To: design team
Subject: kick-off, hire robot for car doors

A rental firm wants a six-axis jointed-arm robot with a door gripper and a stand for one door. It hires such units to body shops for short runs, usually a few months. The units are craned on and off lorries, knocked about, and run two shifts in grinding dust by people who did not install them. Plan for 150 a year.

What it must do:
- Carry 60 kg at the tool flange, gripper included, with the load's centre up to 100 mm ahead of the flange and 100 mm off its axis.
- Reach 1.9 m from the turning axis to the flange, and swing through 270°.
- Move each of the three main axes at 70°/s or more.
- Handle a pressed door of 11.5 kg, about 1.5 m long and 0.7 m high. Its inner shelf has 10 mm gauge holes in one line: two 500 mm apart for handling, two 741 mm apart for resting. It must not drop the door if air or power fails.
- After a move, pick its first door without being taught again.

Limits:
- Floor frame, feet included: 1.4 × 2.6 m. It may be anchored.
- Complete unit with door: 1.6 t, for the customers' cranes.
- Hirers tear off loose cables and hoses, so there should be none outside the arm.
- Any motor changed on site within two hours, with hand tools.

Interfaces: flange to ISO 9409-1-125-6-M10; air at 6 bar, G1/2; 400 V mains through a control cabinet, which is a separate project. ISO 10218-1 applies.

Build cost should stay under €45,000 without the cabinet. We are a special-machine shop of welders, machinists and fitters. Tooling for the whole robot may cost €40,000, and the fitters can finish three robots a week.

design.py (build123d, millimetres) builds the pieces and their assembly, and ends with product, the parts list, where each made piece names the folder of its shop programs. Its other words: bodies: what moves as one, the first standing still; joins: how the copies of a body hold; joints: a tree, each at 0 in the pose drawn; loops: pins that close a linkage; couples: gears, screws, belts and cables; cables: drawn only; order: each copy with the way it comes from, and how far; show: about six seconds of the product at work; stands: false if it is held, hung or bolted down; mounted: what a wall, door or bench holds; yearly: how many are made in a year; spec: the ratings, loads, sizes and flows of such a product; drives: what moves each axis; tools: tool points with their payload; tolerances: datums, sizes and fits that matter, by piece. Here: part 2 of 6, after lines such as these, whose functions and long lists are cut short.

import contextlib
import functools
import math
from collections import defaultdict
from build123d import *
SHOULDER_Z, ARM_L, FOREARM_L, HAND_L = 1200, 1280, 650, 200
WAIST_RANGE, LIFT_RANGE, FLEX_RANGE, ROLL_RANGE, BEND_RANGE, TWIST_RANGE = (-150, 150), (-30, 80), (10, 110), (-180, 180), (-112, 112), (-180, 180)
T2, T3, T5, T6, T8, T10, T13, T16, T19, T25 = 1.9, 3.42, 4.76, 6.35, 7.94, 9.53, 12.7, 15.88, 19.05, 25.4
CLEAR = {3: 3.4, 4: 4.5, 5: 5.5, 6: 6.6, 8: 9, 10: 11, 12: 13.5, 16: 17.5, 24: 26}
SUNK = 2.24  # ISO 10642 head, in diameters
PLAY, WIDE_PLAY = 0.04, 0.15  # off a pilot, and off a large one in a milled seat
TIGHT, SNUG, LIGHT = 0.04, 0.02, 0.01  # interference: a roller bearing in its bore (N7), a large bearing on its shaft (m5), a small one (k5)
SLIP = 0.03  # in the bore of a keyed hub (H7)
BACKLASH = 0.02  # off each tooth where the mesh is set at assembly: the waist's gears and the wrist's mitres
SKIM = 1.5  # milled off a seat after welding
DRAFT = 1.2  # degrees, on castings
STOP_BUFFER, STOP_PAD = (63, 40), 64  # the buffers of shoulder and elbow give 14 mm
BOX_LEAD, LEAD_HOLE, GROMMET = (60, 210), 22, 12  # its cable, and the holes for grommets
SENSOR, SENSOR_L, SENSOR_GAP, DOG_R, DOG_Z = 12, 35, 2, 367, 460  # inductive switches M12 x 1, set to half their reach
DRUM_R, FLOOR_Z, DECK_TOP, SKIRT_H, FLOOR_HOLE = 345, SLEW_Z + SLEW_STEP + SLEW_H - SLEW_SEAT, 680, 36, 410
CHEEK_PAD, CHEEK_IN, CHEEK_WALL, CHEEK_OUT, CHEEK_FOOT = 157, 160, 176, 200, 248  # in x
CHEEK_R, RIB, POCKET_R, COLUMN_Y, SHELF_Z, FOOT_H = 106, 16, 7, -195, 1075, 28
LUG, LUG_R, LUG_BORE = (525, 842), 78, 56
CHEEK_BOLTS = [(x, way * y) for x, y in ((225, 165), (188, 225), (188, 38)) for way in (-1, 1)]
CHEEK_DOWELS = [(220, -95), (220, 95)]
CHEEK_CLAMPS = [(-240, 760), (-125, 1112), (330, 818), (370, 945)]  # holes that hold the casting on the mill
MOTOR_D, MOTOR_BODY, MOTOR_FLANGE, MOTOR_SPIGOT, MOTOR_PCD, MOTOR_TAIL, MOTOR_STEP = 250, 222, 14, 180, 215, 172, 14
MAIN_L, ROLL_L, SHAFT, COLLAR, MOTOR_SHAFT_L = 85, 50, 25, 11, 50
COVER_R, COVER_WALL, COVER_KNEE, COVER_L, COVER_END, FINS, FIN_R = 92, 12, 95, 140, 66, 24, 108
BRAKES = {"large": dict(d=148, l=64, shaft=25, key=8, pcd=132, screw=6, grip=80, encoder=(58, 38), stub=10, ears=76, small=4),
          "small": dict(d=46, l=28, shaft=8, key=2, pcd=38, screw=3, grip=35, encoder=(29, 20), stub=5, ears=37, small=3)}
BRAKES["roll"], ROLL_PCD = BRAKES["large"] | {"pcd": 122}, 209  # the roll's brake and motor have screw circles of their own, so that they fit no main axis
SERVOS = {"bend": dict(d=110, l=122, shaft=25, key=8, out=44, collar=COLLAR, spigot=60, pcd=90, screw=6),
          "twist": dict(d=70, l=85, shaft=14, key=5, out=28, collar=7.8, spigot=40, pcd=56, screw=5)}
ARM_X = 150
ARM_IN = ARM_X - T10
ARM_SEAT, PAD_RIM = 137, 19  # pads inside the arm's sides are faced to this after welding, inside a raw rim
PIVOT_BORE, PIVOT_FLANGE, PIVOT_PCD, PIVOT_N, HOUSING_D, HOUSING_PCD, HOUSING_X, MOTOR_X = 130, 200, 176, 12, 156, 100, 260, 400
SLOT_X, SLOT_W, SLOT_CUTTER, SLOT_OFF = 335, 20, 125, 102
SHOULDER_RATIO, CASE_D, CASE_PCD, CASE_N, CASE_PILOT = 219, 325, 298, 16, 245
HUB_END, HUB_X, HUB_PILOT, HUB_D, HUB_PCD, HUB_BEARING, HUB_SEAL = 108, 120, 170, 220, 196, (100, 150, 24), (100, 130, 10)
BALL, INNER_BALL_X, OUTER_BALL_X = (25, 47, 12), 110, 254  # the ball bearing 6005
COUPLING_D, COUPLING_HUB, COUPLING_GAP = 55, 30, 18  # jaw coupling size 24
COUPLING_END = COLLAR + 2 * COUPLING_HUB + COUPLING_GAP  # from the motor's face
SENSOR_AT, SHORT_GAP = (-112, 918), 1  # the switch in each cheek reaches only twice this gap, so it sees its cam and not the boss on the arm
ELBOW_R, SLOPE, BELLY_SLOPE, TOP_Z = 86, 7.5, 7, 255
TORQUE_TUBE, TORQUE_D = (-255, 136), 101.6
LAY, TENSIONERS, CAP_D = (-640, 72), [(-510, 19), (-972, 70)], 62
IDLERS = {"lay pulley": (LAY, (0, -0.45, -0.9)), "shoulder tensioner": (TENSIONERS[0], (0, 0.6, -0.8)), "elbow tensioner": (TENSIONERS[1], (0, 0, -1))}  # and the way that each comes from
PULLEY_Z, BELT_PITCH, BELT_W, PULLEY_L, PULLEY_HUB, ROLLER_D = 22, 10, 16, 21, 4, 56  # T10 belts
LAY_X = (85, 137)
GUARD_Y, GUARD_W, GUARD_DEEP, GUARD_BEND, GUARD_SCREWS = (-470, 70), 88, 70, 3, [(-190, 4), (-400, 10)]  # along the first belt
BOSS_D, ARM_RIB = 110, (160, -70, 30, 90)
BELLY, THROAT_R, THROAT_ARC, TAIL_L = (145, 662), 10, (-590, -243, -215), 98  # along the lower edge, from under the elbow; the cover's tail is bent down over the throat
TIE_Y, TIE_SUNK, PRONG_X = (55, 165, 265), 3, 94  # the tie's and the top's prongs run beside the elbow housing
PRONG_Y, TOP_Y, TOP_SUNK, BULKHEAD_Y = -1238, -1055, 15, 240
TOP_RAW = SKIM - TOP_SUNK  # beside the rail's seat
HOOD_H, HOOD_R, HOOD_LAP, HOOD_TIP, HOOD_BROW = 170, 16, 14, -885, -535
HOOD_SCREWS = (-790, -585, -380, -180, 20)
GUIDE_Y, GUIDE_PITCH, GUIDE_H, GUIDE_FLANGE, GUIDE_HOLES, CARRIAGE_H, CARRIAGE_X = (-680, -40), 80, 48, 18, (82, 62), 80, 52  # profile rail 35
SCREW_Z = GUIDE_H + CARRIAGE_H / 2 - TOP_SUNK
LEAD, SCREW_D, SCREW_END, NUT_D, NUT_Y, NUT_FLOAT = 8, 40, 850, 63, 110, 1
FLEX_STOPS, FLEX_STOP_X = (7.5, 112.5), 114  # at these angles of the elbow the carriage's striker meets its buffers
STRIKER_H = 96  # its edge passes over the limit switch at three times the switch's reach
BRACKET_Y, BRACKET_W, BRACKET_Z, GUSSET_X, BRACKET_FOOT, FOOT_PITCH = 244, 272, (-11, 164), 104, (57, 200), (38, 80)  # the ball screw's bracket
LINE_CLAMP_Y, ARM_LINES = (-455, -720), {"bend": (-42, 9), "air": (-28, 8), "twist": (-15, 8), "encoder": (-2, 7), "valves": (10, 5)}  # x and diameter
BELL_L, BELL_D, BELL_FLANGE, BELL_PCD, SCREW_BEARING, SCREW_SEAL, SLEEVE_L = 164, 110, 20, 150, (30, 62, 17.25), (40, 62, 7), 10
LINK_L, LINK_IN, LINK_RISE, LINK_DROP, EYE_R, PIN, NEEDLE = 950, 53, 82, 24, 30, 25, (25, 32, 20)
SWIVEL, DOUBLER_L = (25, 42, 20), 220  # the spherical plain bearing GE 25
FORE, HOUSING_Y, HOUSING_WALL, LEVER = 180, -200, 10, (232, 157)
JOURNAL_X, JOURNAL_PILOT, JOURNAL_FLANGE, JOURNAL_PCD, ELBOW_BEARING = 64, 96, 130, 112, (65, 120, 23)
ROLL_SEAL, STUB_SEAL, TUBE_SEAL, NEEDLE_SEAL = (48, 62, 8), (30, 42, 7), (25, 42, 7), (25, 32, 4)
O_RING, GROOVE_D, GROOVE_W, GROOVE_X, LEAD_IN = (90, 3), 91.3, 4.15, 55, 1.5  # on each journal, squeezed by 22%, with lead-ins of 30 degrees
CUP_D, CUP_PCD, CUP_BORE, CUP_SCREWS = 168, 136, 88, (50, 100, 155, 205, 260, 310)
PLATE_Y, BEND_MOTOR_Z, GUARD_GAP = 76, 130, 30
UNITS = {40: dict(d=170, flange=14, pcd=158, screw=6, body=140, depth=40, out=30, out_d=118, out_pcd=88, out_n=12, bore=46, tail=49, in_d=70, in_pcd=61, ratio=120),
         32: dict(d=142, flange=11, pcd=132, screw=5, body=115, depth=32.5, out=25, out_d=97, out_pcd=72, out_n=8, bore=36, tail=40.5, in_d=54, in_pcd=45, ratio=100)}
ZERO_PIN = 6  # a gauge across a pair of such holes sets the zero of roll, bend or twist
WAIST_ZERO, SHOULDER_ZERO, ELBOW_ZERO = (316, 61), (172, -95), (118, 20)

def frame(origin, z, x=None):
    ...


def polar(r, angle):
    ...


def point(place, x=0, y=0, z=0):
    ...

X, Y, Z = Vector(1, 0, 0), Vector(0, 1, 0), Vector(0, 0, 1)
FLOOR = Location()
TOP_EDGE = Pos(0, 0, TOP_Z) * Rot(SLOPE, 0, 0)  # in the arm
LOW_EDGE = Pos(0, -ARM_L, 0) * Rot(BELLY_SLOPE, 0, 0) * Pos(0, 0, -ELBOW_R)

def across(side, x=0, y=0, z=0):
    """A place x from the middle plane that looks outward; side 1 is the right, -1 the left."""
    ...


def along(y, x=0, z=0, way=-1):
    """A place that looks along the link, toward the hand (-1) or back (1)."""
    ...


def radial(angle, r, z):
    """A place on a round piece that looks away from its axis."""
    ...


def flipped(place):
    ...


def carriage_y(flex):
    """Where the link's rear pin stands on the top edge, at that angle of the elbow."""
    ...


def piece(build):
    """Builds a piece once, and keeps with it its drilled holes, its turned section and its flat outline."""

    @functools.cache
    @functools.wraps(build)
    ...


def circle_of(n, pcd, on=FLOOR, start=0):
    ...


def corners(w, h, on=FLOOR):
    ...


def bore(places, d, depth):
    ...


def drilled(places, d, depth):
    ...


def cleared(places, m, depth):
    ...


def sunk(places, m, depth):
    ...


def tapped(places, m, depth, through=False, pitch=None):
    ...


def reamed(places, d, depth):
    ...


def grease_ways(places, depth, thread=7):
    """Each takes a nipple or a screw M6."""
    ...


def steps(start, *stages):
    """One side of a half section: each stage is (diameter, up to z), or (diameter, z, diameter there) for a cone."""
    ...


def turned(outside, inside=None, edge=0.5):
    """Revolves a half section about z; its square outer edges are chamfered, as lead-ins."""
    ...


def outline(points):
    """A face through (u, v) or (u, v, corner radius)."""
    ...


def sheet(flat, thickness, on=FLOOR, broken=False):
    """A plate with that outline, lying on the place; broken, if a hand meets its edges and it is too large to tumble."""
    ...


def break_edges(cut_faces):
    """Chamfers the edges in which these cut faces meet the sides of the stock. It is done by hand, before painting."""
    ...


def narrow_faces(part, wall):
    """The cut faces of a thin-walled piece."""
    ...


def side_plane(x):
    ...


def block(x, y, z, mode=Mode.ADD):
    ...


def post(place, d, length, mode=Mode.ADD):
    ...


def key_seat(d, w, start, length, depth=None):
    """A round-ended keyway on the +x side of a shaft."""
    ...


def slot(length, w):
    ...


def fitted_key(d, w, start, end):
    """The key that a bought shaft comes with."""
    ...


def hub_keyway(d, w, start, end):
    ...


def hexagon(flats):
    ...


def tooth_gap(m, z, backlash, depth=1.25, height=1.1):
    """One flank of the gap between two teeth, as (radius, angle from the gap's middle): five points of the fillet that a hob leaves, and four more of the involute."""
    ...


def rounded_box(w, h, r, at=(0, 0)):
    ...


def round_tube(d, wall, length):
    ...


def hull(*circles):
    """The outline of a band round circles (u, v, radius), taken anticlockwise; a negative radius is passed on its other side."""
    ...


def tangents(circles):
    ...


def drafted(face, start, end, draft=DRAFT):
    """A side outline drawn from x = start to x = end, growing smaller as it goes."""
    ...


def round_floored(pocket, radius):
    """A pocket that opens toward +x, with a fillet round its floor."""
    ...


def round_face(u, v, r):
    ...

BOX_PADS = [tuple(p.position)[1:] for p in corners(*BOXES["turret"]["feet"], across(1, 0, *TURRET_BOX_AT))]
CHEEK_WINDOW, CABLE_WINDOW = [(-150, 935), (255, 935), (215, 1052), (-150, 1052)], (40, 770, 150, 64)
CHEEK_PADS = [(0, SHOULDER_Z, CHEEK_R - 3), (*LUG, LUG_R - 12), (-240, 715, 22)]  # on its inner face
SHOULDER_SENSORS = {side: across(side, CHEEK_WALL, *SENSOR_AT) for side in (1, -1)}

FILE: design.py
@functools.cache
def cheek_casting(stock=0):
    """The right cheek as it is cast, with so much stock on the faces that are milled."""
    low, shoulder = DECK_TOP - 6, (0, SHOULDER_Z)
    rim = hull((-292, low + 8, 8), (375, low + 8, 8), (*LUG, LUG_R), (430, 1235, -215), (*shoulder, CHEEK_R), (-182, 1092, 30))
    with BuildSketch(mode=Mode.PRIVATE) as pockets:
        add(rim)
        offset(amount=-RIB - POCKET_R)
        for u, v, r in ((*shoulder, CHEEK_R - 2), (*LUG, LUG_R - 8)):
            add(round_face(u, v, r + POCKET_R), mode=Mode.SUBTRACT)
        for a, b, w in ((LUG, (190, 905), RIB), (LUG, (268, 724), RIB), ((COLUMN_Y, low), (COLUMN_Y, 1120), RIB + 7), ((COLUMN_Y, SHELF_Z), (330, SHELF_Z), RIB), ((-170, 1135), (-60, 1180), RIB)):
            add(hull((*a, w / 2 + POCKET_R), (*b, w / 2 + POCKET_R)), mode=Mode.SUBTRACT)
    rounded = [Face(pocket.outer_wire().offset_2d(POCKET_R)) for pocket in pockets.faces() if pocket.area > 100]
    with BuildPart() as cheek:
        add(drafted(rim, CHEEK_IN, CHEEK_OUT - 2))
        add([round_floored(drafted(pocket, CHEEK_OUT - 2, CHEEK_WALL, 2), 4) for pocket in rounded], mode=Mode.SUBTRACT)
        add(drafted(outline([(-245, low + 0.5), (245, low + 0.5), (245, DECK_TOP + FOOT_H, 8), (-245, DECK_TOP + FOOT_H, 8)]), CHEEK_WALL - 1, CHEEK_FOOT))
        with BuildPart():
            add(drafted(rounded_box(RIB + 6, 1090 - DECK_TOP, 6, (COLUMN_Y, (1100 + DECK_TOP) / 2)), CHEEK_WALL - 1, CHEEK_FOOT))
            split(bisect_by=Plane((CHEEK_FOOT, 0, DECK_TOP + FOOT_H), z_dir=(8, 0, 1)), keep=Keep.BOTTOM)
        for u, v, r in ((*shoulder, CHEEK_R - 3), (*LUG, LUG_R - 12), *((u, v, 16) for u, v in BOX_PADS)):
            add(drafted(round_face(u, v, r), CHEEK_WALL - 1, CHEEK_OUT + stock, 2))
        for u, v, r in CHEEK_PADS:
            add(drafted(round_face(u, v, r), CHEEK_IN, CHEEK_PAD - stock, 5))
        for opening in (outline([(*p, 22) for p in CHEEK_WINDOW]), rounded_box(*CABLE_WINDOW[2:], 25, CABLE_WINDOW[:2])):
            add(drafted(opening, CHEEK_OUT - 1, CHEEK_IN - 1, 2), mode=Mode.SUBTRACT)
        for u, v, d in ((*shoulder, PIVOT_BORE), (*LUG, LUG_BORE)) if stock else ():
            add([drafted(round_face(u, v, d / 2 - 4), x, CHEEK_IN, 3) for x in (CHEEK_OUT + stock,)] + [drafted(round_face(u, v, d / 2 - 6), CHEEK_PAD - stock, CHEEK_IN + 0.01, 3)], mode=Mode.SUBTRACT)
    return cheek.part


def cheek(side):
    add(cheek_casting() if side > 0 else cheek_casting().mirror(Plane.YZ))
    block((-300, 300), (-400, 700), (DECK_TOP - 20, DECK_TOP), Mode.SUBTRACT)
    bore([across(side, CHEEK_OUT, 0, SHOULDER_Z)], PIVOT_BORE, 50)
    bore([across(side, CHEEK_OUT, *LUG)], LUG_BORE, 50)
    drilled([across(side, CHEEK_WALL, *p) for p in CHEEK_CLAMPS], 8, CHEEK_WALL - CHEEK_IN)
    tapped([flipped(Pos(side * x, y, DECK_TOP)) for x, y in CHEEK_BOLTS], 16, FOOT_H, through=True)
    reamed([flipped(Pos(side * x, y, DECK_TOP)) for x, y in CHEEK_DOWELS], 12, 18)
    tapped([SHOULDER_SENSORS[side]], SENSOR, CHEEK_WALL - CHEEK_IN, through=True, pitch=1)


def pivot_screws(side, x):
    return circle_of(PIVOT_N, PIVOT_PCD, across(side, x, 0, SHOULDER_Z), 15)


@piece
def make_right_cheek():
    with BuildPart() as right:
        cheek(1)
        cleared(pivot_screws(1, CHEEK_OUT), 12, CHEEK_OUT - CHEEK_PAD)
        tapped([across(1, CHEEK_OUT, *p) for p in BOX_PADS], 6, 16)
        reamed([across(1, CHEEK_WALL, SHOULDER_ZERO[0], SHOULDER_Z + SHOULDER_ZERO[1])], ZERO_PIN, CHEEK_WALL - CHEEK_IN)
    return right.part


@piece
def make_left_cheek():
    with BuildPart() as left:
        cheek(-1)
        tapped(pivot_screws(-1, CHEEK_OUT), 12, 26)
    return left.part


# Motors, brakes and encoders. A motor's face lies on z = 0 and its shaft points up.


def tail_shaft(start, size):
    """The rear shaft of a motor, for brake and encoder."""
    b = BRAKES[size]
    post(flipped(Pos(0, 0, start)), b["shaft"], 0.6 * b["l"])
    post(flipped(Pos(0, 0, start)), b["stub"], b["l"] + 0.6 * b["encoder"][1])
    fitted_key(b["shaft"], b["key"], start - 0.45 * b["l"], start - 0.1 * b["l"])


def brake_screws(size, on):
    return circle_of(3, BRAKES[size]["pcd"], on, 90)


def cover_screws(radius, z):
    return [radial(angle, radius, z) for angle in (60, 180, 300)]


@piece
def make_motor_stator(length):
    back = -length - MOTOR_STEP
    pcd, brake = (ROLL_PCD, "roll") if length == ROLL_L else (MOTOR_PCD, "large")
    with BuildPart() as stator:
        turned(steps(back, (MOTOR_TAIL - 2 * PLAY, -length), (MOTOR_BODY, -MOTOR_FLANGE), (MOTOR_D, 0), (MOTOR_SPIGOT - WIDE_PLAY, 4)), steps(back, (30.1, -length / 2 - 6), (180, -length / 2 + 6), (30.1, 4)), edge=1.5)
        block((MOTOR_BODY / 2 - 6, MOTOR_BODY / 2 + 26), (-26, 26), (-length + 3, -MOTOR_FLANGE - 2))  # keyed socket with six poles: three phases, earth and the thermal protector's two
        bore(circle_of(4, pcd, Pos(0, 0, -MOTOR_FLANGE), 45), 22, length)
        bore(circle_of(4, pcd, start=45), CLEAR[12], MOTOR_FLANGE)
        tapped(brake_screws(brake, flipped(Pos(0, 0, back))), 6, 18)
        tapped(cover_screws(MOTOR_TAIL / 2 - PLAY, back + MOTOR_STEP / 2), 5, 12)
    return stator.part


@piece
def make_motor_rotor(length):
    back = -length - MOTOR_STEP
    with BuildPart() as rotor:
        turned(steps(back, (30, -length / 2 - 5.95), (50, -length / 2 - 3), (176, -length / 2 + 3), (50, -length / 2 + 5.95), (30, COLLAR), (SHAFT, MOTOR_SHAFT_L)))
        fitted_key(SHAFT, 8, COLLAR + 3, COLLAR + 28)
        tail_shaft(back, "large")
    return rotor.part


def servo_socket(name):
    return across(-1, SERVOS[name]["d"] / 2, 0, 3 - SERVOS[name]["l"])


@piece
def make_servo_stator(name):
    s = SERVOS[name]
    with BuildPart() as stator:
        turned(steps(-s["l"], (s["d"], 0), (s["spigot"] - PLAY, 3)), steps(-s["l"], (s["shaft"] + 0.1, 20 - s["l"]), (0.62 * s["d"], -20), (s["shaft"] + 0.1, 3)), edge=1)
        for z in range(24, s["l"] - 20, 10):
            add(Pos(0, 0, -z) * Solid.revolve(Plane.XZ * outline([(s["d"] / 2 - 4, -2), (s["d"], -2), (s["d"], 2), (s["d"] / 2 - 4, 2)]), 360, Axis.Z), mode=Mode.SUBTRACT)  # cooling grooves
        block((1 - s["d"] / 2, 11 - s["d"] / 2), (-7, 7), (-s["l"] - 12, -s["l"]))
        bore([servo_socket(name)], 10, 5)  # the bend motor's keyed socket, six poles; the outlet of the twist motor's own lead
        tapped(circle_of(4, s["pcd"], start=45), s["screw"], 12)
        tapped(brake_screws("small", flipped(Pos(0, 0, -s["l"]))), 3, 9)
    return stator.part


@piece
def make_servo_rotor(name):
    s = SERVOS[name]
    with BuildPart() as rotor:
        turned(steps(-s["l"], (s["shaft"], 20.05 - s["l"]), (0.6 * s["d"], -20.05), (s["shaft"], 3.5), (s["shaft"] + 4, s["collar"]), (s["shaft"], s["out"])))
        fitted_key(s["shaft"], s["key"], s["out"] - 16, s["out"] - 2)
        tapped([Pos(0, 0, s["out"])], 5, 12)
        tail_shaft(-s["l"], "small")
    return rotor.part


def encoder_screws(size, on):
    return circle_of(2, BRAKES[size]["ears"], on)


@piece
def make_brake_body(size):
    b = BRAKES[size]
    with BuildPart() as body:
        turned(steps(0, (b["d"], b["l"])), steps(0, (1.8 * b["shaft"], 0.15 * b["l"]), (0.7 * b["d"], 0.3 * b["l"]), (1.8 * b["shaft"], b["l"])))
        bore(brake_screws(size, Pos(0, 0, b["l"])), CLEAR[b["screw"]], b["l"])
        tapped(encoder_screws(size, Pos(0, 0, b["l"])), b["small"], 8)
    return body.part


@piece
def make_brake_disc(size):
    b = BRAKES[size]
    with BuildPart() as disc:
        turned(steps(0.05 * b["l"], (1.7 * b["shaft"], 0.15 * b["l"] + 0.1), (0.68 * b["d"], 0.3 * b["l"] - 0.1), (1.7 * b["shaft"], 0.5 * b["l"])), steps(0.05 * b["l"], (b["shaft"], 0.5 * b["l"])), edge=0)
        hub_keyway(b["shaft"], b["key"], 0, b["l"])
    return disc.part


@piece
def make_encoder_case(size):
    b = BRAKES[size]
    d, length = b["encoder"]
    with BuildPart() as case:
        extrude(slot(b["ears"] + 2 * b["small"] + 1, 2 * b["small"] + 1), 3, dir=Z)
        post(FLOOR, d, length)
        post(FLOOR, 1.7 * b["stub"], 0.7 * length, Mode.SUBTRACT)
        post(Pos(0, 0, 0.3 * length), 0.85 * d, 0.15 * length, Mode.SUBTRACT)
        bore(encoder_screws(size, Pos(0, 0, 3)), CLEAR[b["small"]], 3)
    return case.part


@piece
def make_encoder_disc(size):
    b = BRAKES[size]
    d, length = b["encoder"]
    with BuildPart() as disc:
        turned(steps(1, (1.6 * b["stub"], 0.35 * length), (0.8 * d, 0.4 * length), (1.6 * b["stub"], 0.6 * length)), steps(1, (b["stub"], 0.6 * length)), edge=0)
    return disc.part


def cover_radius(z):
    return COVER_R - z * math.tan(math.radians(DRAFT))


@functools.cache
def cover_casting(stock=0):
    knee = cover_radius(COVER_KNEE)
    thick = lambda z: 8.6 - 2 * z * math.tan(math.radians(1.05))
    with BuildPart() as cover:
        fin = Solid.make_loft([Pos(0, 0, z) * outline([(COVER_END - 8, -thick(z) / 2), (r, -thick(z) / 2), (r, thick(z) / 2), (COVER_END - 8, thick(z) / 2)]).outer_wire()
                               for z, r in ((-stock, FIN_R + stock * 0.03), (COVER_KNEE + 8, FIN_R - 3), (COVER_L - 3, COVER_END + 14))], ruled=True)
        revolve(Plane.XZ * outline([(0, -stock), (cover_radius(-stock), -stock), (knee, COVER_KNEE, 25), (COVER_END, COVER_L, 6), (0, COVER_L)]), Axis.Z)
        with PolarLocations(0, FINS, 180 / FINS):
            add(fin)
    return cover.part


def cover_core(below=1):
    """The hollow, and so much under the mouth; the wall grows toward the riser."""
    mouth, roof = MOTOR_TAIL / 2 - 1.5, COVER_L - COVER_WALL - 3
    section = [(0, -below), (mouth, -below), (mouth, 0), (cover_radius(COVER_KNEE) - COVER_WALL, COVER_KNEE - 4, 20), (COVER_END - 9, roof, 6), (0, roof)]
    return Solid.revolve(Plane.XZ * outline(section), 360, Axis.Z)


COVER_GROMMET = across(1, cover_radius(88), 0, 88)


@piece
def make_motor_cover():
    with BuildPart() as cover:
        add(cover_casting())
        add(cover_core(), mode=Mode.SUBTRACT)
        post(FLOOR, MOTOR_TAIL, MOTOR_STEP + 1, Mode.SUBTRACT)
        sunk(cover_screws(cover_radius(MOTOR_STEP / 2), MOTOR_STEP / 2), 5, 9)
        drilled([COVER_GROMMET * Pos(0, 0, 1)], GROMMET, 16)  # lead of brake and encoder
    return cover.part


JAW_ANGLE, SPIDER_R, COUPLING_SET = 25, 17, (90, 10)


def sector(radii, z, middle, angle):
    section = Plane.XZ * outline([(radii[0], z[0]), (radii[1], z[0]), (radii[1], z[1]), (radii[0], z[1])])
    return Rot(0, 0, middle - angle / 2) * Solid.revolve(section, angle, Axis.Z)


@piece
def make_coupling_hub():
    with BuildPart() as hub:
        turned(steps(0, (COUPLING_D, COUPLING_HUB)), steps(0, (SHAFT + SLIP, COUPLING_HUB)))
        add([sector((SPIDER_R, COUPLING_D / 2 - 0.5), (COUPLING_HUB, COUPLING_HUB + COUPLING_GAP - 2), 22.5 + 90 * k, JAW_ANGLE) for k in range(4)])
        hub_keyway(SHAFT, 8, 0, COUPLING_HUB)
        tapped([radial(COUPLING_SET[0], COUPLING_D / 2, COUPLING_SET[1])], 5, (COUPLING_D - SHAFT) / 2, through=True)
    return hub.part


@piece
def make_coupling_spider():
    """It is a little tight between the jaws."""
    z = (COUPLING_HUB + 2, COUPLING_HUB + COUPLING_GAP - 2)
    with BuildPart() as spider:
        turned(steps(z[0], (2 * SPIDER_R + 0.1, z[1])), steps(z[0], (SHAFT + 2, z[1])), edge=0)
        add([sector((SPIDER_R - 1, COUPLING_D / 2 - 1), z, 45 * k, 45.4 - JAW_ANGLE) for k in range(8)])
    return spider.part


# Bearings, seals, gears and belts


@piece
def make_plain_ring(d, outer, width, ring):
    split_at = d + 0.32 * (outer - d)
    with BuildPart() as bearing:
        turned(*((steps(0, (split_at, width)), steps(0, (d, width))) if ring == "inner" else (steps(0, (outer, width)), steps(0, (split_at + 0.06, width)))), edge=0.3)
    return bearing.part


@piece
def make_taper_ring(d, outer, width, ring):
    """The outer ring's back lies on z = 0, the inner ring's on z = width; the rollers go with the inner."""
    cup, low, high = 0.78 * width, outer - 0.36 * (outer - d), outer - 0.1 * (outer - d)
    with BuildPart() as bearing:
        if ring == "outer":
            turned(steps(0, (outer, cup)), steps(0, (low, cup, high)))
        else:
            turned(steps(0.6, (low - 0.06 + 0.6 * (high - low) / cup, cup, high - 0.06), (d + 0.45 * (outer - d), width)), steps(0.6, (d, width)))
    return bearing.part


def vee(diameter, width):
    """The raceway of crossed rollers."""
    return [(diameter / 2, 0), (diameter / 2, 0.2 * width), (diameter / 2 + 0.25 * width, width / 2), (diameter / 2, 0.8 * width), (diameter / 2, width)]


@piece
def make_roller_ring(d, outer, width, ring):
    middle = d + 0.42 * (outer - d)
    with BuildPart() as bearing:
        turned(*((vee(middle - 0.05, width), steps(0, (d, width))) if ring == "inner" else (steps(0, (outer, width)), vee(middle + 0.05, width))))
    return bearing.part


@piece
def make_needle_bearing():
    with BuildPart() as bearing:
        turned(steps(0, (NEEDLE[1], NEEDLE[2])), steps(0, (NEEDLE[0] + 0.06, NEEDLE[2])))
    return bearing.part


@piece
def make_swivel_ring(ring):
    d, outer, width = SWIVEL
    with BuildPart() as bearing:
        turned(*((steps(0, (outer, width)), steps(0, (d, width))) if ring == "inner" else (steps(2, (outer, width - 2)), steps(2, (d, width - 2)))))
        with Locations((0, 0, width / 2)):
            Sphere(17.75, mode=Mode.INTERSECT) if ring == "inner" else Sphere(17.78, mode=Mode.SUBTRACT)
    return bearing.part


@piece
def make_shaft_seal(d, outer, width):
    with BuildPart() as seal:
        revolve(Plane.XZ * outline([(outer / 2, 0), (outer / 2, width), (d / 2 + 1.5, width), (d / 2, 0.35 * width), (d / 2 + 2, 0.2 * width), (d / 2 + 3.5, width - 2), (outer / 2 - 2, width - 2), (outer / 2 - 2, 0)]), Axis.Z)
    return seal.part


@piece
def make_needle_seal():
    d, outer, width = NEEDLE_SEAL
    with BuildPart() as seal:
        revolve(Plane.XZ * outline([(outer / 2, 0), (outer / 2, width), (d / 2 + 1, width), (d / 2, 1), (d / 2 + 1, 0.7), (d / 2 + 1.7, width - 1.2), (outer / 2 - 1.2, width - 1.2), (outer / 2 - 1.2, 0)]), Axis.Z)
    return seal.part


@piece
def make_o_ring(d, cord):
    with BuildPart() as ring:
        Torus((d + cord) / 2, cord / 2)
    return ring.part


@piece
def make_mitre_gear(m, z, face, back, d, fit, flats=0):
    """Straight mitre gear with its apex at the origin and a gap on +x; it is keyed to a shaft of diameter d, or sits on a hexagon."""
    inside = ((flats - 1 if flats else d) + fit) / 2
    radius, q = m * z / 2, math.sqrt(0.5)
    toe = 1 - face * q / radius
    on = lambda height, scale=1: (scale * (radius + height * q), scale * (radius - height * q))
    half = [(r * math.sin(a), r * math.cos(a) - radius / q) for r, a in tooth_gap(m, z / q, BACKLASH if flats else 0.1, 1.2, 1.15)[::2]]
    with BuildPart() as gear:
        revolve(Plane.XZ * outline([(inside, on(-1.5 * m, toe)[1]), on(-1.5 * m, toe), on(m, toe), on(m), on(-1.5 * m), (d / 2 + 9, on(-1.5 * m)[1]), (d / 2 + 9, back - 2), (d / 2 + 3, back - 2), (d / 2 + 3, back), (inside, back)]), Axis.Z)
        section = lambda s: Wire.make_polygon([(on(h, s)[0], u * s, on(h, s)[1]) for u, h in half + [(-u, h) for u, h in half[::-1]]])
        gap = Solid.make_loft([section(toe - 0.02), section(1.02)], ruled=True)
        add(Compound([Rot(0, 0, k * 360 / z) * gap for k in range(z)]), mode=Mode.SUBTRACT)
        if flats:
            extrude(hexagon(flats + fit), back, dir=Z, mode=Mode.SUBTRACT)
        else:
            hub_keyway(d, 8, 0, back)
    return gear.part


PULLEY_R = PULLEY_Z * BELT_PITCH / math.tau
BELT_BACK, BELT_LAND, BELT_TOOTH = 1.1, 0.9, 2.5  # T10: outside and inside the pitch line, tooth height


def pulley_teeth(start, end):
    gap = outline([(PULLEY_R - 3.6, -2.2), (PULLEY_R, -3.6), (PULLEY_R, 3.6), (PULLEY_R - 3.6, 2.2)])
    with PolarLocations(0, PULLEY_Z):
        add(Solid.extrude(Pos(0, 0, start) * gap, (0, 0, end - start)), mode=Mode.SUBTRACT)


def pulley_set_screw(r):
    return radial(15 * 360 / PULLEY_Z, r, PULLEY_HUB + PULLEY_L / 2)


@piece
def make_pulley():
    end, tip = PULLEY_HUB + PULLEY_L, 2 * (PULLEY_R - BELT_LAND)
    with BuildPart() as pulley:
        turned(steps(0, (31.5, PULLEY_HUB), (75, PULLEY_HUB + 1.5), (tip, end - 1.5), (75, end)), steps(0, (SHAFT + SLIP, end)), edge=0)
        pulley_teeth(PULLEY_HUB + 1.5, end - 1.5)
        hub_keyway(SHAFT, 8, 0, end)
        tapped([pulley_set_screw(tip / 2)], 5, (tip - SHAFT) / 2, through=True)
    return pulley.part


LAY_W = LAY_X[1] - LAY_X[0]
BALL_SEAT, NEEDLE_SEAT = BALL[1] - 0.012, NEEDLE[1] - TIGHT
IDLER_SEAT = BALL[1] - 0.03  # P7: the outer rings turn with the aluminium, and stay tight when it is warm


def idler_bore():
    return steps(0, (IDLER_SEAT, BALL[2]), (42, LAY_W - BALL[2]), (IDLER_SEAT, LAY_W))


@piece
def make_lay_pulley():
    with BuildPart() as pulley:
        turned(steps(0, (75, 1.5), (2 * (PULLEY_R - BELT_LAND), LAY_W - 1.5), (75, LAY_W)), idler_bore(), edge=0)
        pulley_teeth(1.5, LAY_W - 1.5)
    return pulley.part


ROLLER_R = ROLLER_D / 2 + BELT_BACK

BELT_PATHS = {"shoulder": ((0, 0, PULLEY_R), (*LAY, PULLEY_R), (*TENSIONERS[0], -ROLLER_R)),
              "elbow": ((*LAY, PULLEY_R), (*TENSIONERS[1], -ROLLER_R), (-ARM_L, 0, PULLEY_R)),
              "bend": ((0, 0, PULLEY_R), (0, BEND_MOTOR_Z, PULLEY_R))}


def belt_teeth(name):
    return round(hull(*BELT_PATHS[name]).outer_wire().length / BELT_PITCH)


@piece
def make_belt(name):
    """The teeth are drawn on the free runs; where the belt lies in a pulley they are left out."""
    path = BELT_PATHS[name]
    beside = lambda by: hull(*[(u, v, r + by) for u, v, r in path])
    with BuildPart() as belt:
        extrude(Face(beside(BELT_BACK).outer_wire(), [beside(-BELT_LAND).outer_wire()]), BELT_W, dir=Z)
        tooth = Solid.extrude(outline([(-2.65, 0.5), (2.65, 0.5), (2.65, BELT_LAND), (1.75, BELT_LAND + BELT_TOOTH), (-1.75, BELT_LAND + BELT_TOOTH), (-2.65, BELT_LAND)]), (0, 0, BELT_W))
        add([frame(a + (b - a).normalized() * s, Z, b - a) * tooth for a, b in tangents(path) for s in range(2 * BELT_PITCH, int((b - a).length) - 18, BELT_PITCH)])
    return belt.part


# Hollow strain wave units: the flange seats on z = 0, the output looks up, the input down.


@piece
def make_unit_housing(size):
    u = UNITS[size]
    with BuildPart() as housing:
        turned(steps(-u["depth"], (u["body"] - PLAY, 0), (u["d"], u["flange"]), (u["body"], u["out"] - 3)),
               steps(-u["depth"], (u["in_d"] + 0.1, 8 - u["depth"]), (u["out_d"] - 10, 0), (u["out_d"] + 10, u["flange"]), (u["out_d"] + 0.1, u["out"] - 3)))
        bore(circle_of(12, u["pcd"], Pos(0, 0, u["flange"]), 15), CLEAR[u["screw"]], u["flange"])
    return housing.part


def output_screws(size, on):
    return circle_of(UNITS[size]["out_n"], UNITS[size]["out_pcd"], on, 180 / UNITS[size]["out_n"])


@piece
def make_unit_output(size):
    u = UNITS[size]
    with BuildPart() as output:
        turned(steps(10 - u["depth"], (u["out_d"] - 12, 0.05), (u["out_d"] + 9.9, u["flange"] - 0.05), (u["out_d"], u["out"])), steps(10 - u["depth"], (u["out_d"] - 16, -2), (u["bore"] + 8.1, u["out"])))
        tapped(output_screws(size, Pos(0, 0, u["out"])), 6, 12)
    return output.part


@piece
def make_unit_input(size):
    u = UNITS[size]
    with BuildPart() as generator:
        turned(steps(-u["tail"], (u["in_d"], 8.05 - u["depth"]), (u["out_d"] - 17, -15), (u["bore"] + 8, u["out"] - 4)), steps(-u["tail"], (u["bore"], u["out"] - 4)))
        tapped(circle_of(6, u["in_pcd"], flipped(Pos(0, 0, -u["tail"]))), 4, 8)
    return generator.part


# Shoulder. Round pieces have z outward from the middle plane.

HOUSING_SCREWS = circle_of(6, HOUSING_PCD, Pos(0, 0, HOUSING_X), 30)
PIVOT_TOP, BALL_TOP = CHEEK_OUT + 12, OUTER_BALL_X + BALL[2]
PIVOT_OUTSIDE = ((PIVOT_BORE - WIDE_PLAY, CHEEK_OUT), (PIVOT_FLANGE, PIVOT_TOP), (HOUSING_D, HOUSING_X), (70 - PLAY, BALL_TOP))


def pivot_holes():
    cleared(circle_of(PIVOT_N, PIVOT_PCD, Pos(0, 0, PIVOT_TOP), 15), 12, 12)
    tapped(HOUSING_SCREWS, 8, 16)


@piece
def make_shoulder_trunnion():
    d, _, width = HUB_BEARING
    with BuildPart() as trunnion:
        turned(steps(INNER_BALL_X, (d + SNUG, HUB_X + width), (120, CHEEK_PAD), *PIVOT_OUTSIDE), steps(INNER_BALL_X, (BALL_SEAT, INNER_BALL_X + BALL[2]), (42, OUTER_BALL_X), (BALL_SEAT, BALL_TOP)), edge=1)
        pivot_holes()
    return trunnion.part


@piece
def make_shoulder_flange():
    with BuildPart() as flange:
        turned(steps(CHEEK_PAD - 4, *PIVOT_OUTSIDE), steps(CHEEK_PAD - 4, (90, 235), (42, OUTER_BALL_X), (BALL_SEAT, BALL_TOP)), edge=1)
        pivot_holes()
    return flange.part


def drive_housing(pcd):
    turned(steps(HOUSING_X, (HOUSING_D, SLOT_X + SLOT_W + 3), (HOUSING_D, MOTOR_X - 20, 196), (MOTOR_D, MOTOR_X)), steps(HOUSING_X, (70, HOUSING_X + 12), (130, MOTOR_X - 5), (MOTOR_SPIGOT, MOTOR_X)), edge=1)
    bore([Pos(0, way * SLOT_OFF, SLOT_X + SLOT_W) for way in (-1, 1)], SLOT_CUTTER, SLOT_W)  # windows on the coupling
    cleared([flipped(p) for p in HOUSING_SCREWS], 8, 12)
    tapped(circle_of(4, pcd, Pos(0, 0, MOTOR_X), 45), 12, 20, through=True)


@piece
def make_drive_housing():
    with BuildPart() as housing:
        drive_housing(MOTOR_PCD)
    return housing.part


@piece
def make_roll_drive_housing():
    """The same casting, drilled for the roll motor only."""
    with BuildPart() as housing:
        drive_housing(ROLL_PCD)
    return housing.part


COUPLING_X, KEY_L = MOTOR_X - COUPLING_END, 20
SHAFT_KEYS = (LAY_X[0] + 2, COUPLING_X + 5)


@piece
def make_shoulder_shaft():
    with BuildPart() as shaft:
        turned(steps(LAY_X[0] + 0.5, (SHAFT + LIGHT, INNER_BALL_X + BALL[2]), (30, OUTER_BALL_X), (SHAFT + LIGHT, COUPLING_X + COUPLING_HUB)))
        for start in SHAFT_KEYS:
            key_seat(SHAFT, 8, start, KEY_L)
        tapped([flipped(Pos(0, 0, LAY_X[0] + 0.5))], 8, 18)
    return shaft.part


@piece
def make_shaft_spacer():
    with BuildPart() as spacer:
        round_tube(32, 3, COUPLING_X - BALL_TOP - 0.2)
    return spacer.part


def case_screws(on):
    return circle_of(CASE_N, CASE_PCD, on, 180 / CASE_N)


@piece
def make_shoulder_reducer_case():
    with BuildPart() as case:
        turned(steps(20, (280, 108), (CASE_D, ARM_SEAT), (CASE_PILOT - WIDE_PLAY, ARM_X - 1)), steps(20, (60.1, 45), (240, 120), (PIVOT_FLANGE + 0.1, ARM_X - 1)), edge=1)
        tapped(case_screws(Pos(0, 0, ARM_SEAT)), 12, 22)
    return case.part


@piece
def make_shoulder_reducer_carrier():
    with BuildPart() as carrier:
        turned(steps(100, (239.9, 119.95), (PIVOT_FLANGE, CHEEK_PAD)), steps(100, (60.1, 124), (44, CHEEK_PAD - 5), (PIVOT_BORE, CHEEK_PAD)), edge=1)
        tapped(circle_of(PIVOT_N, PIVOT_PCD, Pos(0, 0, CHEEK_PAD), 15), 12, 28)
    return carrier.part


@piece
def make_shoulder_reducer_input():
    end = INNER_BALL_X + BALL[2]
    with BuildPart() as eccentric:
        turned(steps(25, (60, 45.05), (239.9, 99.95), (60, end)), steps(25, (SHAFT + SLIP, end)))
        hub_keyway(SHAFT, 8, 80, end)
    return eccentric.part


def hub_screws(on):
    return circle_of(8, HUB_PCD, on, 22.5)


@piece
def make_arm_hub():
    with BuildPart() as hub:
        turned(steps(HUB_END, (HUB_PILOT, ARM_SEAT - 14), (HUB_D, ARM_SEAT), (HUB_PILOT - WIDE_PLAY, CHEEK_PAD - 1)), steps(HUB_END, (HUB_SEAL[1], HUB_X), (HUB_BEARING[1] - TIGHT, CHEEK_PAD - 1)), edge=1)
        tapped(hub_screws(Pos(0, 0, ARM_SEAT)), 10, 14, through=True)
    return hub.part


# Upper arm


def in_arm(edge, y, z=0):
    return tuple(point(edge, 0, y, z))[1:]


def elbow_side(side, x):
    return across(side, x, -ARM_L) * Rot(0, 0, 90 - 90 * side)


def cup_screws(on):
    return [on * Pos(*polar(CUP_PCD / 2, 90 + angle)) for angle in CUP_SCREWS]


def cup_dowels(on):
    return [on * Pos(*polar(CUP_PCD / 2, 90 + angle)) for angle in (127, 233)]


def hood_screws(side, x):
    return [TOP_EDGE * across(side, x, y, -HOOD_LAP / 2) for y in HOOD_SCREWS]


THROAT_AT = in_arm(LOW_EDGE, BELLY[1], -THROAT_R)
ARM_BELLY = ((-ARM_L, 0, ELBOW_R), (*THROAT_AT, -THROAT_R), THROAT_ARC)
TAIL_FROM, TAIL_TO = tangents(ARM_BELLY)[1]
TAIL_EDGE = Pos(0, TAIL_FROM.X, TAIL_FROM.Y) * Rot(math.degrees(math.atan2(TAIL_TO.Y - TAIL_FROM.Y, TAIL_TO.X - TAIL_FROM.X)), 0, 0)


def belly_screws(side, z):
    return [edge * flipped(Pos(side * (ARM_X - T10 / 2), y, z)) for edge, ys in ((LOW_EDGE, (BELLY[0] + 15, 330, 480, 635)), (TAIL_EDGE, (TAIL_L - 12,))) for y in ys]


def cam_at(side):
    """The disc that meets the sensor in that cheek 2 degrees past the range: the upper end on the right, the lower on the left"""
    y, z = SENSOR_AT[0], SENSOR_AT[1] - SHOULDER_Z
    return polar(math.hypot(y, z), math.degrees(math.atan2(z, y)) + LIFT_RANGE[side > 0] + 6 * side)


PLUG_D, BULKHEAD_END = {1: 44, -1: 80}, BULKHEAD_Y + T19  # the elbow's pulley comes out through the left plug
ARM_VENTS = [(-130, 180), (130, 180), (-150, -150), (130, -190)]  # holes that hold the plate on the mill
GUARD = Rot(math.degrees(math.atan2(-LAY[1], -LAY[0])), 0, 0)


def guard_screws(x):
    return [GUARD * across(1, x, *at) for at in GUARD_SCREWS]


def arm_side(side, seat):
    """A side plate with a seat of that diameter on the shoulder axis."""
    outside = across(side, ARM_X)
    with BuildSketch(mode=Mode.PRIVATE) as flat:
        add(hull(*ARM_BELLY, (0, -338, 55), (*cam_at(1), BOSS_D / 2 + 3), (*in_arm(TOP_EDGE, BULKHEAD_END - 3, -3), 3)))
        Circle(seat / 2 - 1.5, mode=Mode.SUBTRACT)
        with Locations((-ARM_L, 0)):
            Circle(PLUG_D[side] / 2, mode=Mode.SUBTRACT)
        with Locations(*TENSIONERS):
            SlotCenterToCenter(14, CLEAR[12], rotation=90, mode=Mode.SUBTRACT)  # the tensioners slide in these
    sheet(flat.sketch, T10, side_plane(ARM_IN if side > 0 else -ARM_X))
    bore([outside], seat, T10)
    drilled([across(side, ARM_X, *p) for p in ARM_VENTS], 6.6, T10)
    cleared([across(side, ARM_X, *LAY)], 12, T10)
    sunk(cup_screws(elbow_side(side, ARM_X)), 10, T10)
    reamed(cup_dowels(elbow_side(side, ARM_X)), 10, T10)
    tapped(hood_screws(side, ARM_X), 5, T10, through=True)
    tapped(belly_screws(side, 0), 4, 10)
    tapped([across(side, ARM_X, *cam_at(side))], 8, T10, through=True)


@piece
def make_arm_right_side():
    with BuildPart() as right:
        arm_side(1, CASE_PILOT)
        sunk(case_screws(across(1, ARM_X)), 12, T10)
        y, z = polar(*ELBOW_ZERO)
        reamed([across(1, ARM_X, *SHOULDER_ZERO), across(1, ARM_X, y - ARM_L, z)], ZERO_PIN, T10)
    return right.part


@piece
def make_arm_left_side():
    with BuildPart() as left:
        arm_side(-1, HUB_PILOT)
        sunk(hub_screws(across(-1, ARM_X)), 10, T10)
        tapped(guard_screws(-ARM_IN), 5, T10, through=True)
    return left.part


def shoulder_pad(seat, flange, holes, m):
    """A ring that is welded inside a side plate. In the set-up that cuts the seat, its inner face is milled for a flange of that diameter."""
    raw, face = ARM_IN - T6, flange + 2
    sheet(round_face(0, 0, face / 2 + PAD_RIM) - round_face(0, 0, seat / 2 - 1.5), T6, Pos(0, 0, raw))
    bore([Pos(0, 0, ARM_IN)], seat, T6)
    bore([Pos(0, 0, ARM_SEAT)], face, ARM_SEAT - raw)
    cleared(holes(Pos(0, 0, ARM_IN)), m, ARM_IN - ARM_SEAT)
    drilled(circle_of(4, face + PAD_RIM, Pos(0, 0, ARM_IN)), 6.6, T6)  # they hold the ring on the mill


@piece
def make_reducer_pad():
    with BuildPart() as pad:
        shoulder_pad(CASE_PILOT, CASE_D, case_screws, 12)
    return pad.part


@piece
def make_hub_pad():
    with BuildPart() as pad:
        shoulder_pad(HUB_PILOT, HUB_D, hub_screws, 10)
    return pad.part


GUARD_X = GUARD_DEEP - ARM_IN


def guard_flange():
    """As (x, y); it is cut back where it passes the arm's hub and its pad."""
    return [(GUARD_X + T2, GUARD_Y[0]), (GUARD_X + T2, GUARD_Y[1]), (2 - HUB_END, GUARD_Y[1]), (2 - HUB_END, -135), (3 - ARM_IN, -135), (3 - ARM_IN, GUARD_Y[0])]


@piece
def make_belt_guard():
    """It keeps fingers and the harness off the first belt."""
    channel = lambda x, z, r: along(GUARD_Y[0]) * outline([(-ARM_IN, -z), (x, -z, r), (x, z, r), (-ARM_IN, z)])
    with BuildPart() as guard:
        extrude(channel(GUARD_X + T2, GUARD_W / 2 + T2, GUARD_BEND + T2) - channel(GUARD_X, GUARD_W / 2, GUARD_BEND), GUARD_Y[1] - GUARD_Y[0], dir=Y)
        extrude(outline(guard_flange()), GUARD_W, both=True, mode=Mode.INTERSECT)
        bore([across(1, GUARD_X + T2, *at) for at in GUARD_SCREWS], CLEAR[5], T2)
    return guard.part


@piece
def make_guard_spacer():
    with BuildPart() as spacer:
        round_tube(10, 2, GUARD_DEEP)
    return spacer.part


GUIDE_SCREWS = [Pos(0, y, -TOP_SUNK) for y in range(GUIDE_Y[0] + GUIDE_PITCH // 2, GUIDE_Y[1], GUIDE_PITCH)]
GUIDE_SENSORS = [Pos(44, carriage_y(flex) + by, TOP_RAW) for flex, by in zip(FLEX_RANGE, (44, -44))]
LINE_CLAMPS, LINE_CLAMP_SCREWS, LINE_DROP = [Pos(0, y, TOP_RAW - T10) for y in LINE_CLAMP_Y], (-56, 26), 12


def guide_seat():
    return rounded_box(44, GUIDE_Y[1] - GUIDE_Y[0] + 20, 10, (0, sum(GUIDE_Y) / 2))


BRACKET_FEET = [Pos(side * GUSSET_X, BRACKET_Y - BRACKET_FOOT[1] / 2, -TOP_SUNK) * Rot(0, 0, 90 - 90 * side) for side in (1, -1)]
FOOT_T = T13 - SKIM


def foot_seat():
    return rounded_box(BRACKET_FOOT[0] + 3, BRACKET_FOOT[1] + 8, 5)


def foot_screws(on):
    return [on * Pos(a * FOOT_PITCH[0] / 2, b * FOOT_PITCH[1]) for a in (-1, 1) for b in (-1, 0, 1)]


def foot_dowel(on):
    return on * Pos(-FOOT_PITCH[0] / 2, -FOOT_PITCH[1] / 2)


def pronged(tip, root, end):
    """A plate between the arm's sides, with a prong along each of their ears."""
    right = [(ARM_IN, end), (ARM_IN, tip), (PRONG_X, tip, 5), (PRONG_X, root, 5)]
    return outline(right + [(-x, *rest) for x, *rest in right[::-1]])


@piece
def make_arm_top():
    with BuildPart() as top:
        sheet(pronged(PRONG_Y, TOP_Y, BULKHEAD_END), T10, Pos(0, 0, TOP_RAW - T10))
        extrude(Pos(0, 0, -TOP_SUNK) * guide_seat(), SKIM, dir=Z, mode=Mode.SUBTRACT)
        for foot in BRACKET_FEET:
            extrude(foot * foot_seat(), SKIM, dir=Z, mode=Mode.SUBTRACT)  # in one plane with the rail's seat
            tapped(foot_screws(foot), 8, T10 - SKIM, through=True)
            reamed([foot_dowel(foot)], 10, T10 - SKIM)
        tapped(GUIDE_SCREWS, 8, T10 - SKIM, through=True)
        tapped(GUIDE_SENSORS, SENSOR, T10, through=True, pitch=1)
        tapped([at * Pos(x, 0, T10) for at in LINE_CLAMPS for x in LINE_CLAMP_SCREWS], 5, T10, through=True)
        drilled([Pos(x, y, TOP_RAW) for x in (-75, 75) for y in GUIDE_Y], 9, T10)  # they hold the plate on the mill
    return top.part


@piece
def make_arm_tie():
    with BuildPart() as tie:
        sheet(pronged(*TIE_Y), T10, Pos(0, 0, TIE_SUNK))
    return tie.part


@piece
def make_arm_partition():
    """It parts the harness from belts and rollers, and has a slot for each axle to go in."""
    front, rear = (in_arm(TOP_EDGE, y, TOP_RAW - T10) for y in (TOP_Y, GUARD_Y[0] - 20))
    with BuildPart() as partition:
        with BuildSketch(mode=Mode.PRIVATE) as flat:
            add(outline([front, (front[0], -40), (THROAT_AT[0] - 70, 0), (THROAT_AT[0], 12), (rear[0], 12), rear]))
            add([hull((y, z, 17), (y + 150 * way[1], z + 150 * way[2], 17)) for (y, z), way in IDLERS.values()], mode=Mode.SUBTRACT)
        sheet(flat.sketch, T3, side_plane(GUARD_X))
    return partition.part


@piece
def make_line_clamp():
    with BuildPart() as clamp:
        block((LINE_CLAMP_SCREWS[0] - 7, LINE_CLAMP_SCREWS[1] + 7), (-10, 10), (-2 * LINE_DROP, 0))
        for x, d in ARM_LINES.values():
            bore([along(-10, x, -LINE_DROP)], d, 20)
        bore([Pos(x, 0) for x in LINE_CLAMP_SCREWS], CLEAR[5], 2 * LINE_DROP)
    return clamp.part


def flex_stops():
    """The backs of the pads behind the elbow's buffers, with y upward: two on the bracket's gussets, two on lugs."""
    ends = ((GUSSET_X, carriage_y(FLEX_STOPS[0]) + NUT_Y, 0), (FLEX_STOP_X, carriage_y(FLEX_STOPS[1]) + STRIKER_Y, 180))
    return [[Pos(side * x, y, SCREW_Z) * Rot(0, 0, turn) * along(STOP_BUFFER[1] + T13) for side in (1, -1)] for x, y, turn in ends]


@piece
def make_stop_lug():
    foot = TOP_RAW - SCREW_Z
    with BuildPart() as lug:
        sheet(outline([(foot, 0), (STOP_PAD / 2, 0), (STOP_PAD / 2, -15), (foot + 10, -150), (foot, -150)]), T16, side_plane(-T16 / 2))
    return lug.part


def bell_screws(on):
    return circle_of(6, BELL_PCD, on)


@piece
def make_arm_bulkhead():
    with BuildPart() as bulkhead:
        with BuildSketch(mode=Mode.PRIVATE) as flat:
            add(outline([(-ARM_IN, -140), (ARM_IN, -140), (ARM_IN, TOP_RAW - T10), (-ARM_IN, TOP_RAW - T10)]))
            with Locations((0, -95)):
                SlotOverall(110, 46, mode=Mode.SUBTRACT)  # leads of the elbow motor
        sheet(flat.sketch, T19)
    return bulkhead.part


@piece
def make_bracket_wall():
    """Wall, gussets and feet are a weldment of their own, small enough for the mill to cut the screw housing's seat true to the feet."""
    half, (low, high) = BRACKET_W / 2, BRACKET_Z
    with BuildPart() as wall:
        sheet(outline([(-half, low), (half, low), (half, high, 20), (-half, high, 20)]) - round_face(0, SCREW_Z, BELL_D / 2 - 1.5), T19)
        bore([Pos(0, SCREW_Z, T19)], BELL_D, T19)
        bore([Pos(0, SCREW_Z, T19)], MOTOR_D + 4, SKIM)
        cleared(bell_screws(Pos(0, SCREW_Z, T19 - SKIM)), 10, T19 - SKIM)
        drilled(corners(246, 136, Pos(0, SCREW_Z, T19)), 9, T19)  # they hold the wall on the mill
    return wall.part


@piece
def make_bracket_gusset():
    """It takes the screw's thrust down beside the arm's side, and backs a buffer."""
    front, low = flex_stops()[0][0].position.Y, FOOT_T - TOP_SUNK
    with BuildPart() as gusset:
        sheet(outline([(front, low), (BRACKET_Y, low), (BRACKET_Y, BRACKET_Z[1] - 10), (front, SCREW_Z + STOP_PAD / 2 - 8)]), T13, side_plane(-T13 / 2))
    return gusset.part


@piece
def make_bracket_foot():
    with BuildPart() as foot:
        with BuildSketch(mode=Mode.PRIVATE) as flat:
            RectangleRounded(*BRACKET_FOOT, 2)
        sheet(flat.sketch, T13, Pos(0, 0, -SKIM))
        split(bisect_by=Plane.XY)
        cleared(foot_screws(Pos(0, 0, FOOT_T)), 8, FOOT_T)
        reamed([foot_dowel(Pos(0, 0, FOOT_T))], 10, FOOT_T)
    return foot.part


@piece
def make_arm_throat():
    with BuildPart() as throat:
        sheet(outline([(-ARM_IN, 0), (ARM_IN, 0), (ARM_IN, TAIL_L - 8), (-ARM_IN, TAIL_L - 8)]), T10)  # behind the belly cover's tail
    return throat.part


@piece
def make_arm_torque_tube():
    with BuildPart() as tube:
        round_tube(TORQUE_D, T6, 2 * ARM_IN)
    return tube.part


@piece
def make_arm_boss():
    with BuildPart() as boss:
        sheet(round_face(0, 0, BOSS_D / 2) - round_face(0, 0, 24), T5)
    return boss.part


@piece
def make_arm_rib():
    with BuildPart() as rib:
        sheet(rounded_box(ARM_RIB[3], ARM_RIB[2], 3), T6)
    return rib.part


def hood_side():
    return [(HOOD_TIP, -HOOD_LAP), (BULKHEAD_END - 2, -HOOD_LAP), (BULKHEAD_END - 2, HOOD_H + 1), (HOOD_BROW, HOOD_H + 1), (HOOD_BROW, HOOD_H - HOOD_R - T2 - 4)]


@piece
def make_hood():
    arch = lambda x, top, r: along(HOOD_TIP) * outline([(-x, -2 * HOOD_LAP), (x, -2 * HOOD_LAP), (x, top, r), (-x, top, r)])
    with BuildPart() as hood:
        extrude(arch(ARM_X + T2, HOOD_H, HOOD_R + T2) - arch(ARM_X, HOOD_H - T2, HOOD_R), BULKHEAD_END - HOOD_TIP, dir=Y)
        extrude(side_plane(0) * outline(hood_side()), 2 * ARM_X, both=True, mode=Mode.INTERSECT)
        break_edges(narrow_faces(hood, T2))
        bore([across(1, 2 * ARM_X, y, -HOOD_LAP / 2) for y in HOOD_SCREWS], CLEAR[5], 4 * ARM_X)
    return hood.part


@piece
def make_belly_cover():
    with BuildPart() as cover:
        front, rear = ([(*in_arm(edge, y, z), 0) for z in (-T2, 0)] for edge, y in ((LOW_EDGE, BELLY[0]), (TAIL_EDGE, TAIL_L)))
        extrude(side_plane(0) * hull(front[0], (*THROAT_AT, T2 - THROAT_R), *rear, (*THROAT_AT, THROAT_R), front[1]), ARM_X, both=True)
        break_edges(narrow_faces(cover, T2))
        bore([p for side in (1, -1) for p in belly_screws(side, -T2)], CLEAR[4], T2)
    return cover.part


@piece
def make_arm_axle():
    with BuildPart() as axle:
        turned(steps(-LAY_X[1], (30, LAY_X[0]), (SHAFT + LIGHT, LAY_X[1])))
        tapped([Pos(0, 0, LAY_X[1]), flipped(Pos(0, 0, -LAY_X[1]))], 12, 22)
    return axle.part


@piece
def make_axle_ring():
    """One lies at each end of an axle, and is faced at assembly to the welded arm's width."""
    with BuildPart() as ring:
        turned(steps(0, (31.5, ARM_IN - LAY_X[1])), steps(0, (CLEAR[12], ARM_IN - LAY_X[1])), edge=0)
    return ring.part


CAP_T = 8


def countersunk_disc(d, screw):
    head = SUNK * screw
    turned(steps(0, (d, CAP_T)), steps(0, (CLEAR[screw], CAP_T - (head - CLEAR[screw]) / 2), (CLEAR[screw], CAP_T, head)), edge=1)


@piece
def make_axle_cap():
    with BuildPart() as cap:
        countersunk_disc(CAP_D, 12)
    return cap.part


@piece
def make_end_washer():
    with BuildPart() as washer:
        countersunk_disc(42, 8)
    return washer.part


@piece
def make_tension_roller():
    with BuildPart() as roller:
        turned(steps(0, (ROLLER_D, LAY_W)), idler_bore())
    return roller.part


# Elbow drive. Its round pieces have z from the motor's face toward the nut.

SCREW_KEY = COUPLING_END - KEY_L - 5
RACE_Z = (BELL_L - 47 + SCREW_BEARING[2], BELL_L - SCREW_BEARING[2])  # the backs of the two outer rings
SLEEVE_Z, BELL_END = RACE_Z[0] - SCREW_BEARING[2] - SLEEVE_L, BELL_L + SLEEVE_L
BELL_NIPPLE = radial(90, BELL_D / 2 - 8, sum(RACE_Z) / 2)


@piece
def make_screw_housing():
    seat = SCREW_BEARING[1] - TIGHT
    with BuildPart() as bell:
        turned(steps(0, (MOTOR_D, BELL_FLANGE), (BELL_D - WIDE_PLAY, BELL_FLANGE + T19 + 2), (BELL_D - 16, BELL_END)), steps(0, (MOTOR_SPIGOT, 5), (70, SLEEVE_Z), (seat, RACE_Z[0]), (52, RACE_Z[1]), (seat, BELL_END)), edge=1)
        tapped(circle_of(4, MOTOR_PCD, flipped(FLOOR), 45), 12, BELL_FLANGE, through=True)
        tapped(bell_screws(Pos(0, 0, BELL_FLANGE)), 10, BELL_FLANGE - 5, through=True)
        drilled([radial(180, BELL_D / 2 - 8, COUPLING_END - COUPLING_SET[1])], 8, 13)  # way to the coupling's set screw
        grease_ways([BELL_NIPPLE], 22)
    return bell.part


@piece
def make_seal_sleeve():
    with BuildPart() as sleeve:
        turned(steps(0, (SCREW_D, SLEEVE_L)), steps(0, (SCREW_BEARING[0] + PLAY, SLEEVE_L)))
    return sleeve.part


@piece
def make_ball_screw():
    with BuildPart() as screw:
        turned(steps(COUPLING_END - COUPLING_HUB, (SHAFT, COUPLING_END), (SCREW_BEARING[0], BELL_L - 47), (SCREW_BEARING[0] + LIGHT, BELL_L),
                     (SCREW_D - 2 * LEAD_IN, BELL_L + 2 * LEAD_IN, SCREW_D), (SCREW_D, SCREW_END)))  # the cone eases the front seal's lip on
        key_seat(SHAFT, 8, SCREW_KEY, KEY_L)
    return screw.part


NUT_SCREWS = [Pos(*polar(39, angle)) for angle in (15, 45, 135, 165, 195, 225, 315, 345)]  # DIN 69051 flange


@piece
def make_ball_nut():
    with BuildPart() as nut:
        turned(steps(-14, (93, 0), (NUT_D - PLAY, 79)), steps(-14, (SCREW_D + 0.04, 79)))
        block((-50, 50), (-35, 35), (-14, 79), Mode.INTERSECT)
        bore(NUT_SCREWS, CLEAR[8], 14)
    return nut.part


@piece
def make_lock_nut():
    with BuildPart() as nut:
        turned(steps(0, (44, 7), (38, 11)), steps(0, (SCREW_BEARING[0], 11)))
        with PolarLocations(22, 4):
            Box(5, 5, 20, mode=Mode.SUBTRACT)
    return nut.part


def guide_section(play):
    return outline([(x * (w + play), z) for x in (1, -1) for w, z in ((17, -play), (17, 9), (12.5, 13), (12.5, 17), (17, 22), (17, 29 + play))[::x]])


@piece
def make_guide_rail():
    with BuildPart() as rail:
        extrude(along(GUIDE_Y[1], 0, -TOP_SUNK) * guide_section(0), GUIDE_Y[1] - GUIDE_Y[0], dir=-Y)
        bore([p * Pos(0, 0, 29) for p in GUIDE_SCREWS], 14, 12)
        bore([p * Pos(0, 0, 29) for p in GUIDE_SCREWS], CLEAR[8], 29)
    return rail.part


@piece
def make_guide_block():
    with BuildPart() as runner:
        block((-34, 34), (-59, 59), (7.5, GUIDE_H - 2))  # with a scraper at each end
        block((-50, 50), (-40, 40), (GUIDE_H - GUIDE_FLANGE, GUIDE_H))
        extrude(along(60) * guide_section(0.03), 120, dir=-Y, mode=Mode.SUBTRACT)
        tapped(corners(*GUIDE_HOLES, Pos(0, 0, GUIDE_H)), 10, 20, through=True)
    return runner.part


CARRIAGE_Y, STRIKER_Y, NUT_ROOM, SWIVEL_SEAT = -45, NUT_Y - T19, 61, SWIVEL[1] - TIGHT


@piece
def make_carriage():
    """The nut floats in its bore, and is screwed tight when it has been run up to the screw's bearings."""
    with BuildPart() as carriage:
        block((-CARRIAGE_X, CARRIAGE_X), (CARRIAGE_Y, STRIKER_Y), (-CARRIAGE_H / 2, CARRIAGE_H / 2))
        bore([along(STRIKER_Y, way=1)], NUT_D + NUT_FLOAT, NUT_ROOM)
        bore([along(CARRIAGE_Y)], SCREW_D + 5, 80)
        bore([across(side, CARRIAGE_X) for side in (1, -1)], SWIVEL_SEAT, SWIVEL[2] - 2)
        bore([across(side, CARRIAGE_X) for side in (1, -1)], SWIVEL[1] - 6, SWIVEL[2] + 3)
        tapped([along(STRIKER_Y, way=1) * p for p in NUT_SCREWS], 8, 19)
        cleared(corners(*GUIDE_HOLES, Pos(0, 0, CARRIAGE_H / 2)), 10, CARRIAGE_H)
    return carriage.part


@piece
def make_striker():
    """It lies under the nut's flange, so the buffers act in line with the screw."""
    with BuildPart() as striker:
        sheet(rounded_box(2 * FLEX_STOP_X + STOP_BUFFER[0], STRIKER_H, 20) - round_face(0, 0, NUT_D / 2 + NUT_FLOAT), T19)
        cleared([p * Pos(0, 0, T19) for p in NUT_SCREWS], 8, T19)
    return striker.part


STUB_D, LINK_OUT = PIN - 0.01, LINK_IN + 2 * T8  # h5, for the needles


def stub_screws(on):
    return circle_of(4, 44, on, 45)


@piece
def make_link_side():
    with BuildPart() as side:
        sheet(hull((-LINK_L, 0, LINK_DROP + 2), (-330, -200, -200), (0, 0, EYE_R), (-LINK_L / 2, LINK_RISE - 60, 60)), T8, side_plane(0), broken=True)
        reamed([across(1, T8, y) for y in (0, -LINK_L)], PIN, T8)
        tapped([Pos(T8 / 2, -LINK_L, LINK_DROP + 3)], 4, LINK_DROP + 3 - PIN / 2, through=True)  # set screw on the pin
    return side.part


@piece
def make_link_doubler():
    """It carries the stub's moment on to where the web stiffens the link."""
    with BuildPart() as doubler:
        sheet(hull((-DOUBLER_L, 0, 10), (0, 0, EYE_R - 2)), T8, side_plane(0))
        reamed([across(1, T8)], PIN, T8)
        tapped(stub_screws(across(1, T8)), 6, T8, through=True)
    return doubler.part


@piece
def make_link_web():
    with BuildPart() as web:
        sheet(outline([(-LINK_IN, 130 - LINK_L), (LINK_IN, 130 - LINK_L), (LINK_IN, -75), (-LINK_IN, -75)]), T6, broken=True)
    return web.part


@piece
def make_link_stub():
    with BuildPart() as stub:
        turned(steps(CARRIAGE_X - SWIVEL[2] - 1, (PIN + LIGHT, LINK_OUT), (60, LINK_OUT + 6)))
        sunk(stub_screws(Pos(0, 0, LINK_OUT + 6)), 6, 6)
    return stub.part


@piece
def make_link_pin():
    end = FORE / 2 + 0.3
    with BuildPart() as pin:
        turned(steps(-end, (STUB_D, end)))
        tapped([Pos(0, 0, end), flipped(Pos(0, 0, -end))], 8, 18)
    return pin.part


# Elbow

CUP_X, CUP_FACE, CUP_SLOT = FORE / 2 + 1, ARM_IN - T2, 84
CUP_HOLD = [polar(CUP_PCD / 2, angle) for angle in (15, 165, 270)]  # they hold the cup on the mill
BEARING_X, WALL_X = CUP_X + ELBOW_BEARING[2], FORE / 2 - HOUSING_WALL
STUB_BALL_X = (JOURNAL_X, BEARING_X - 2 - BALL[2])
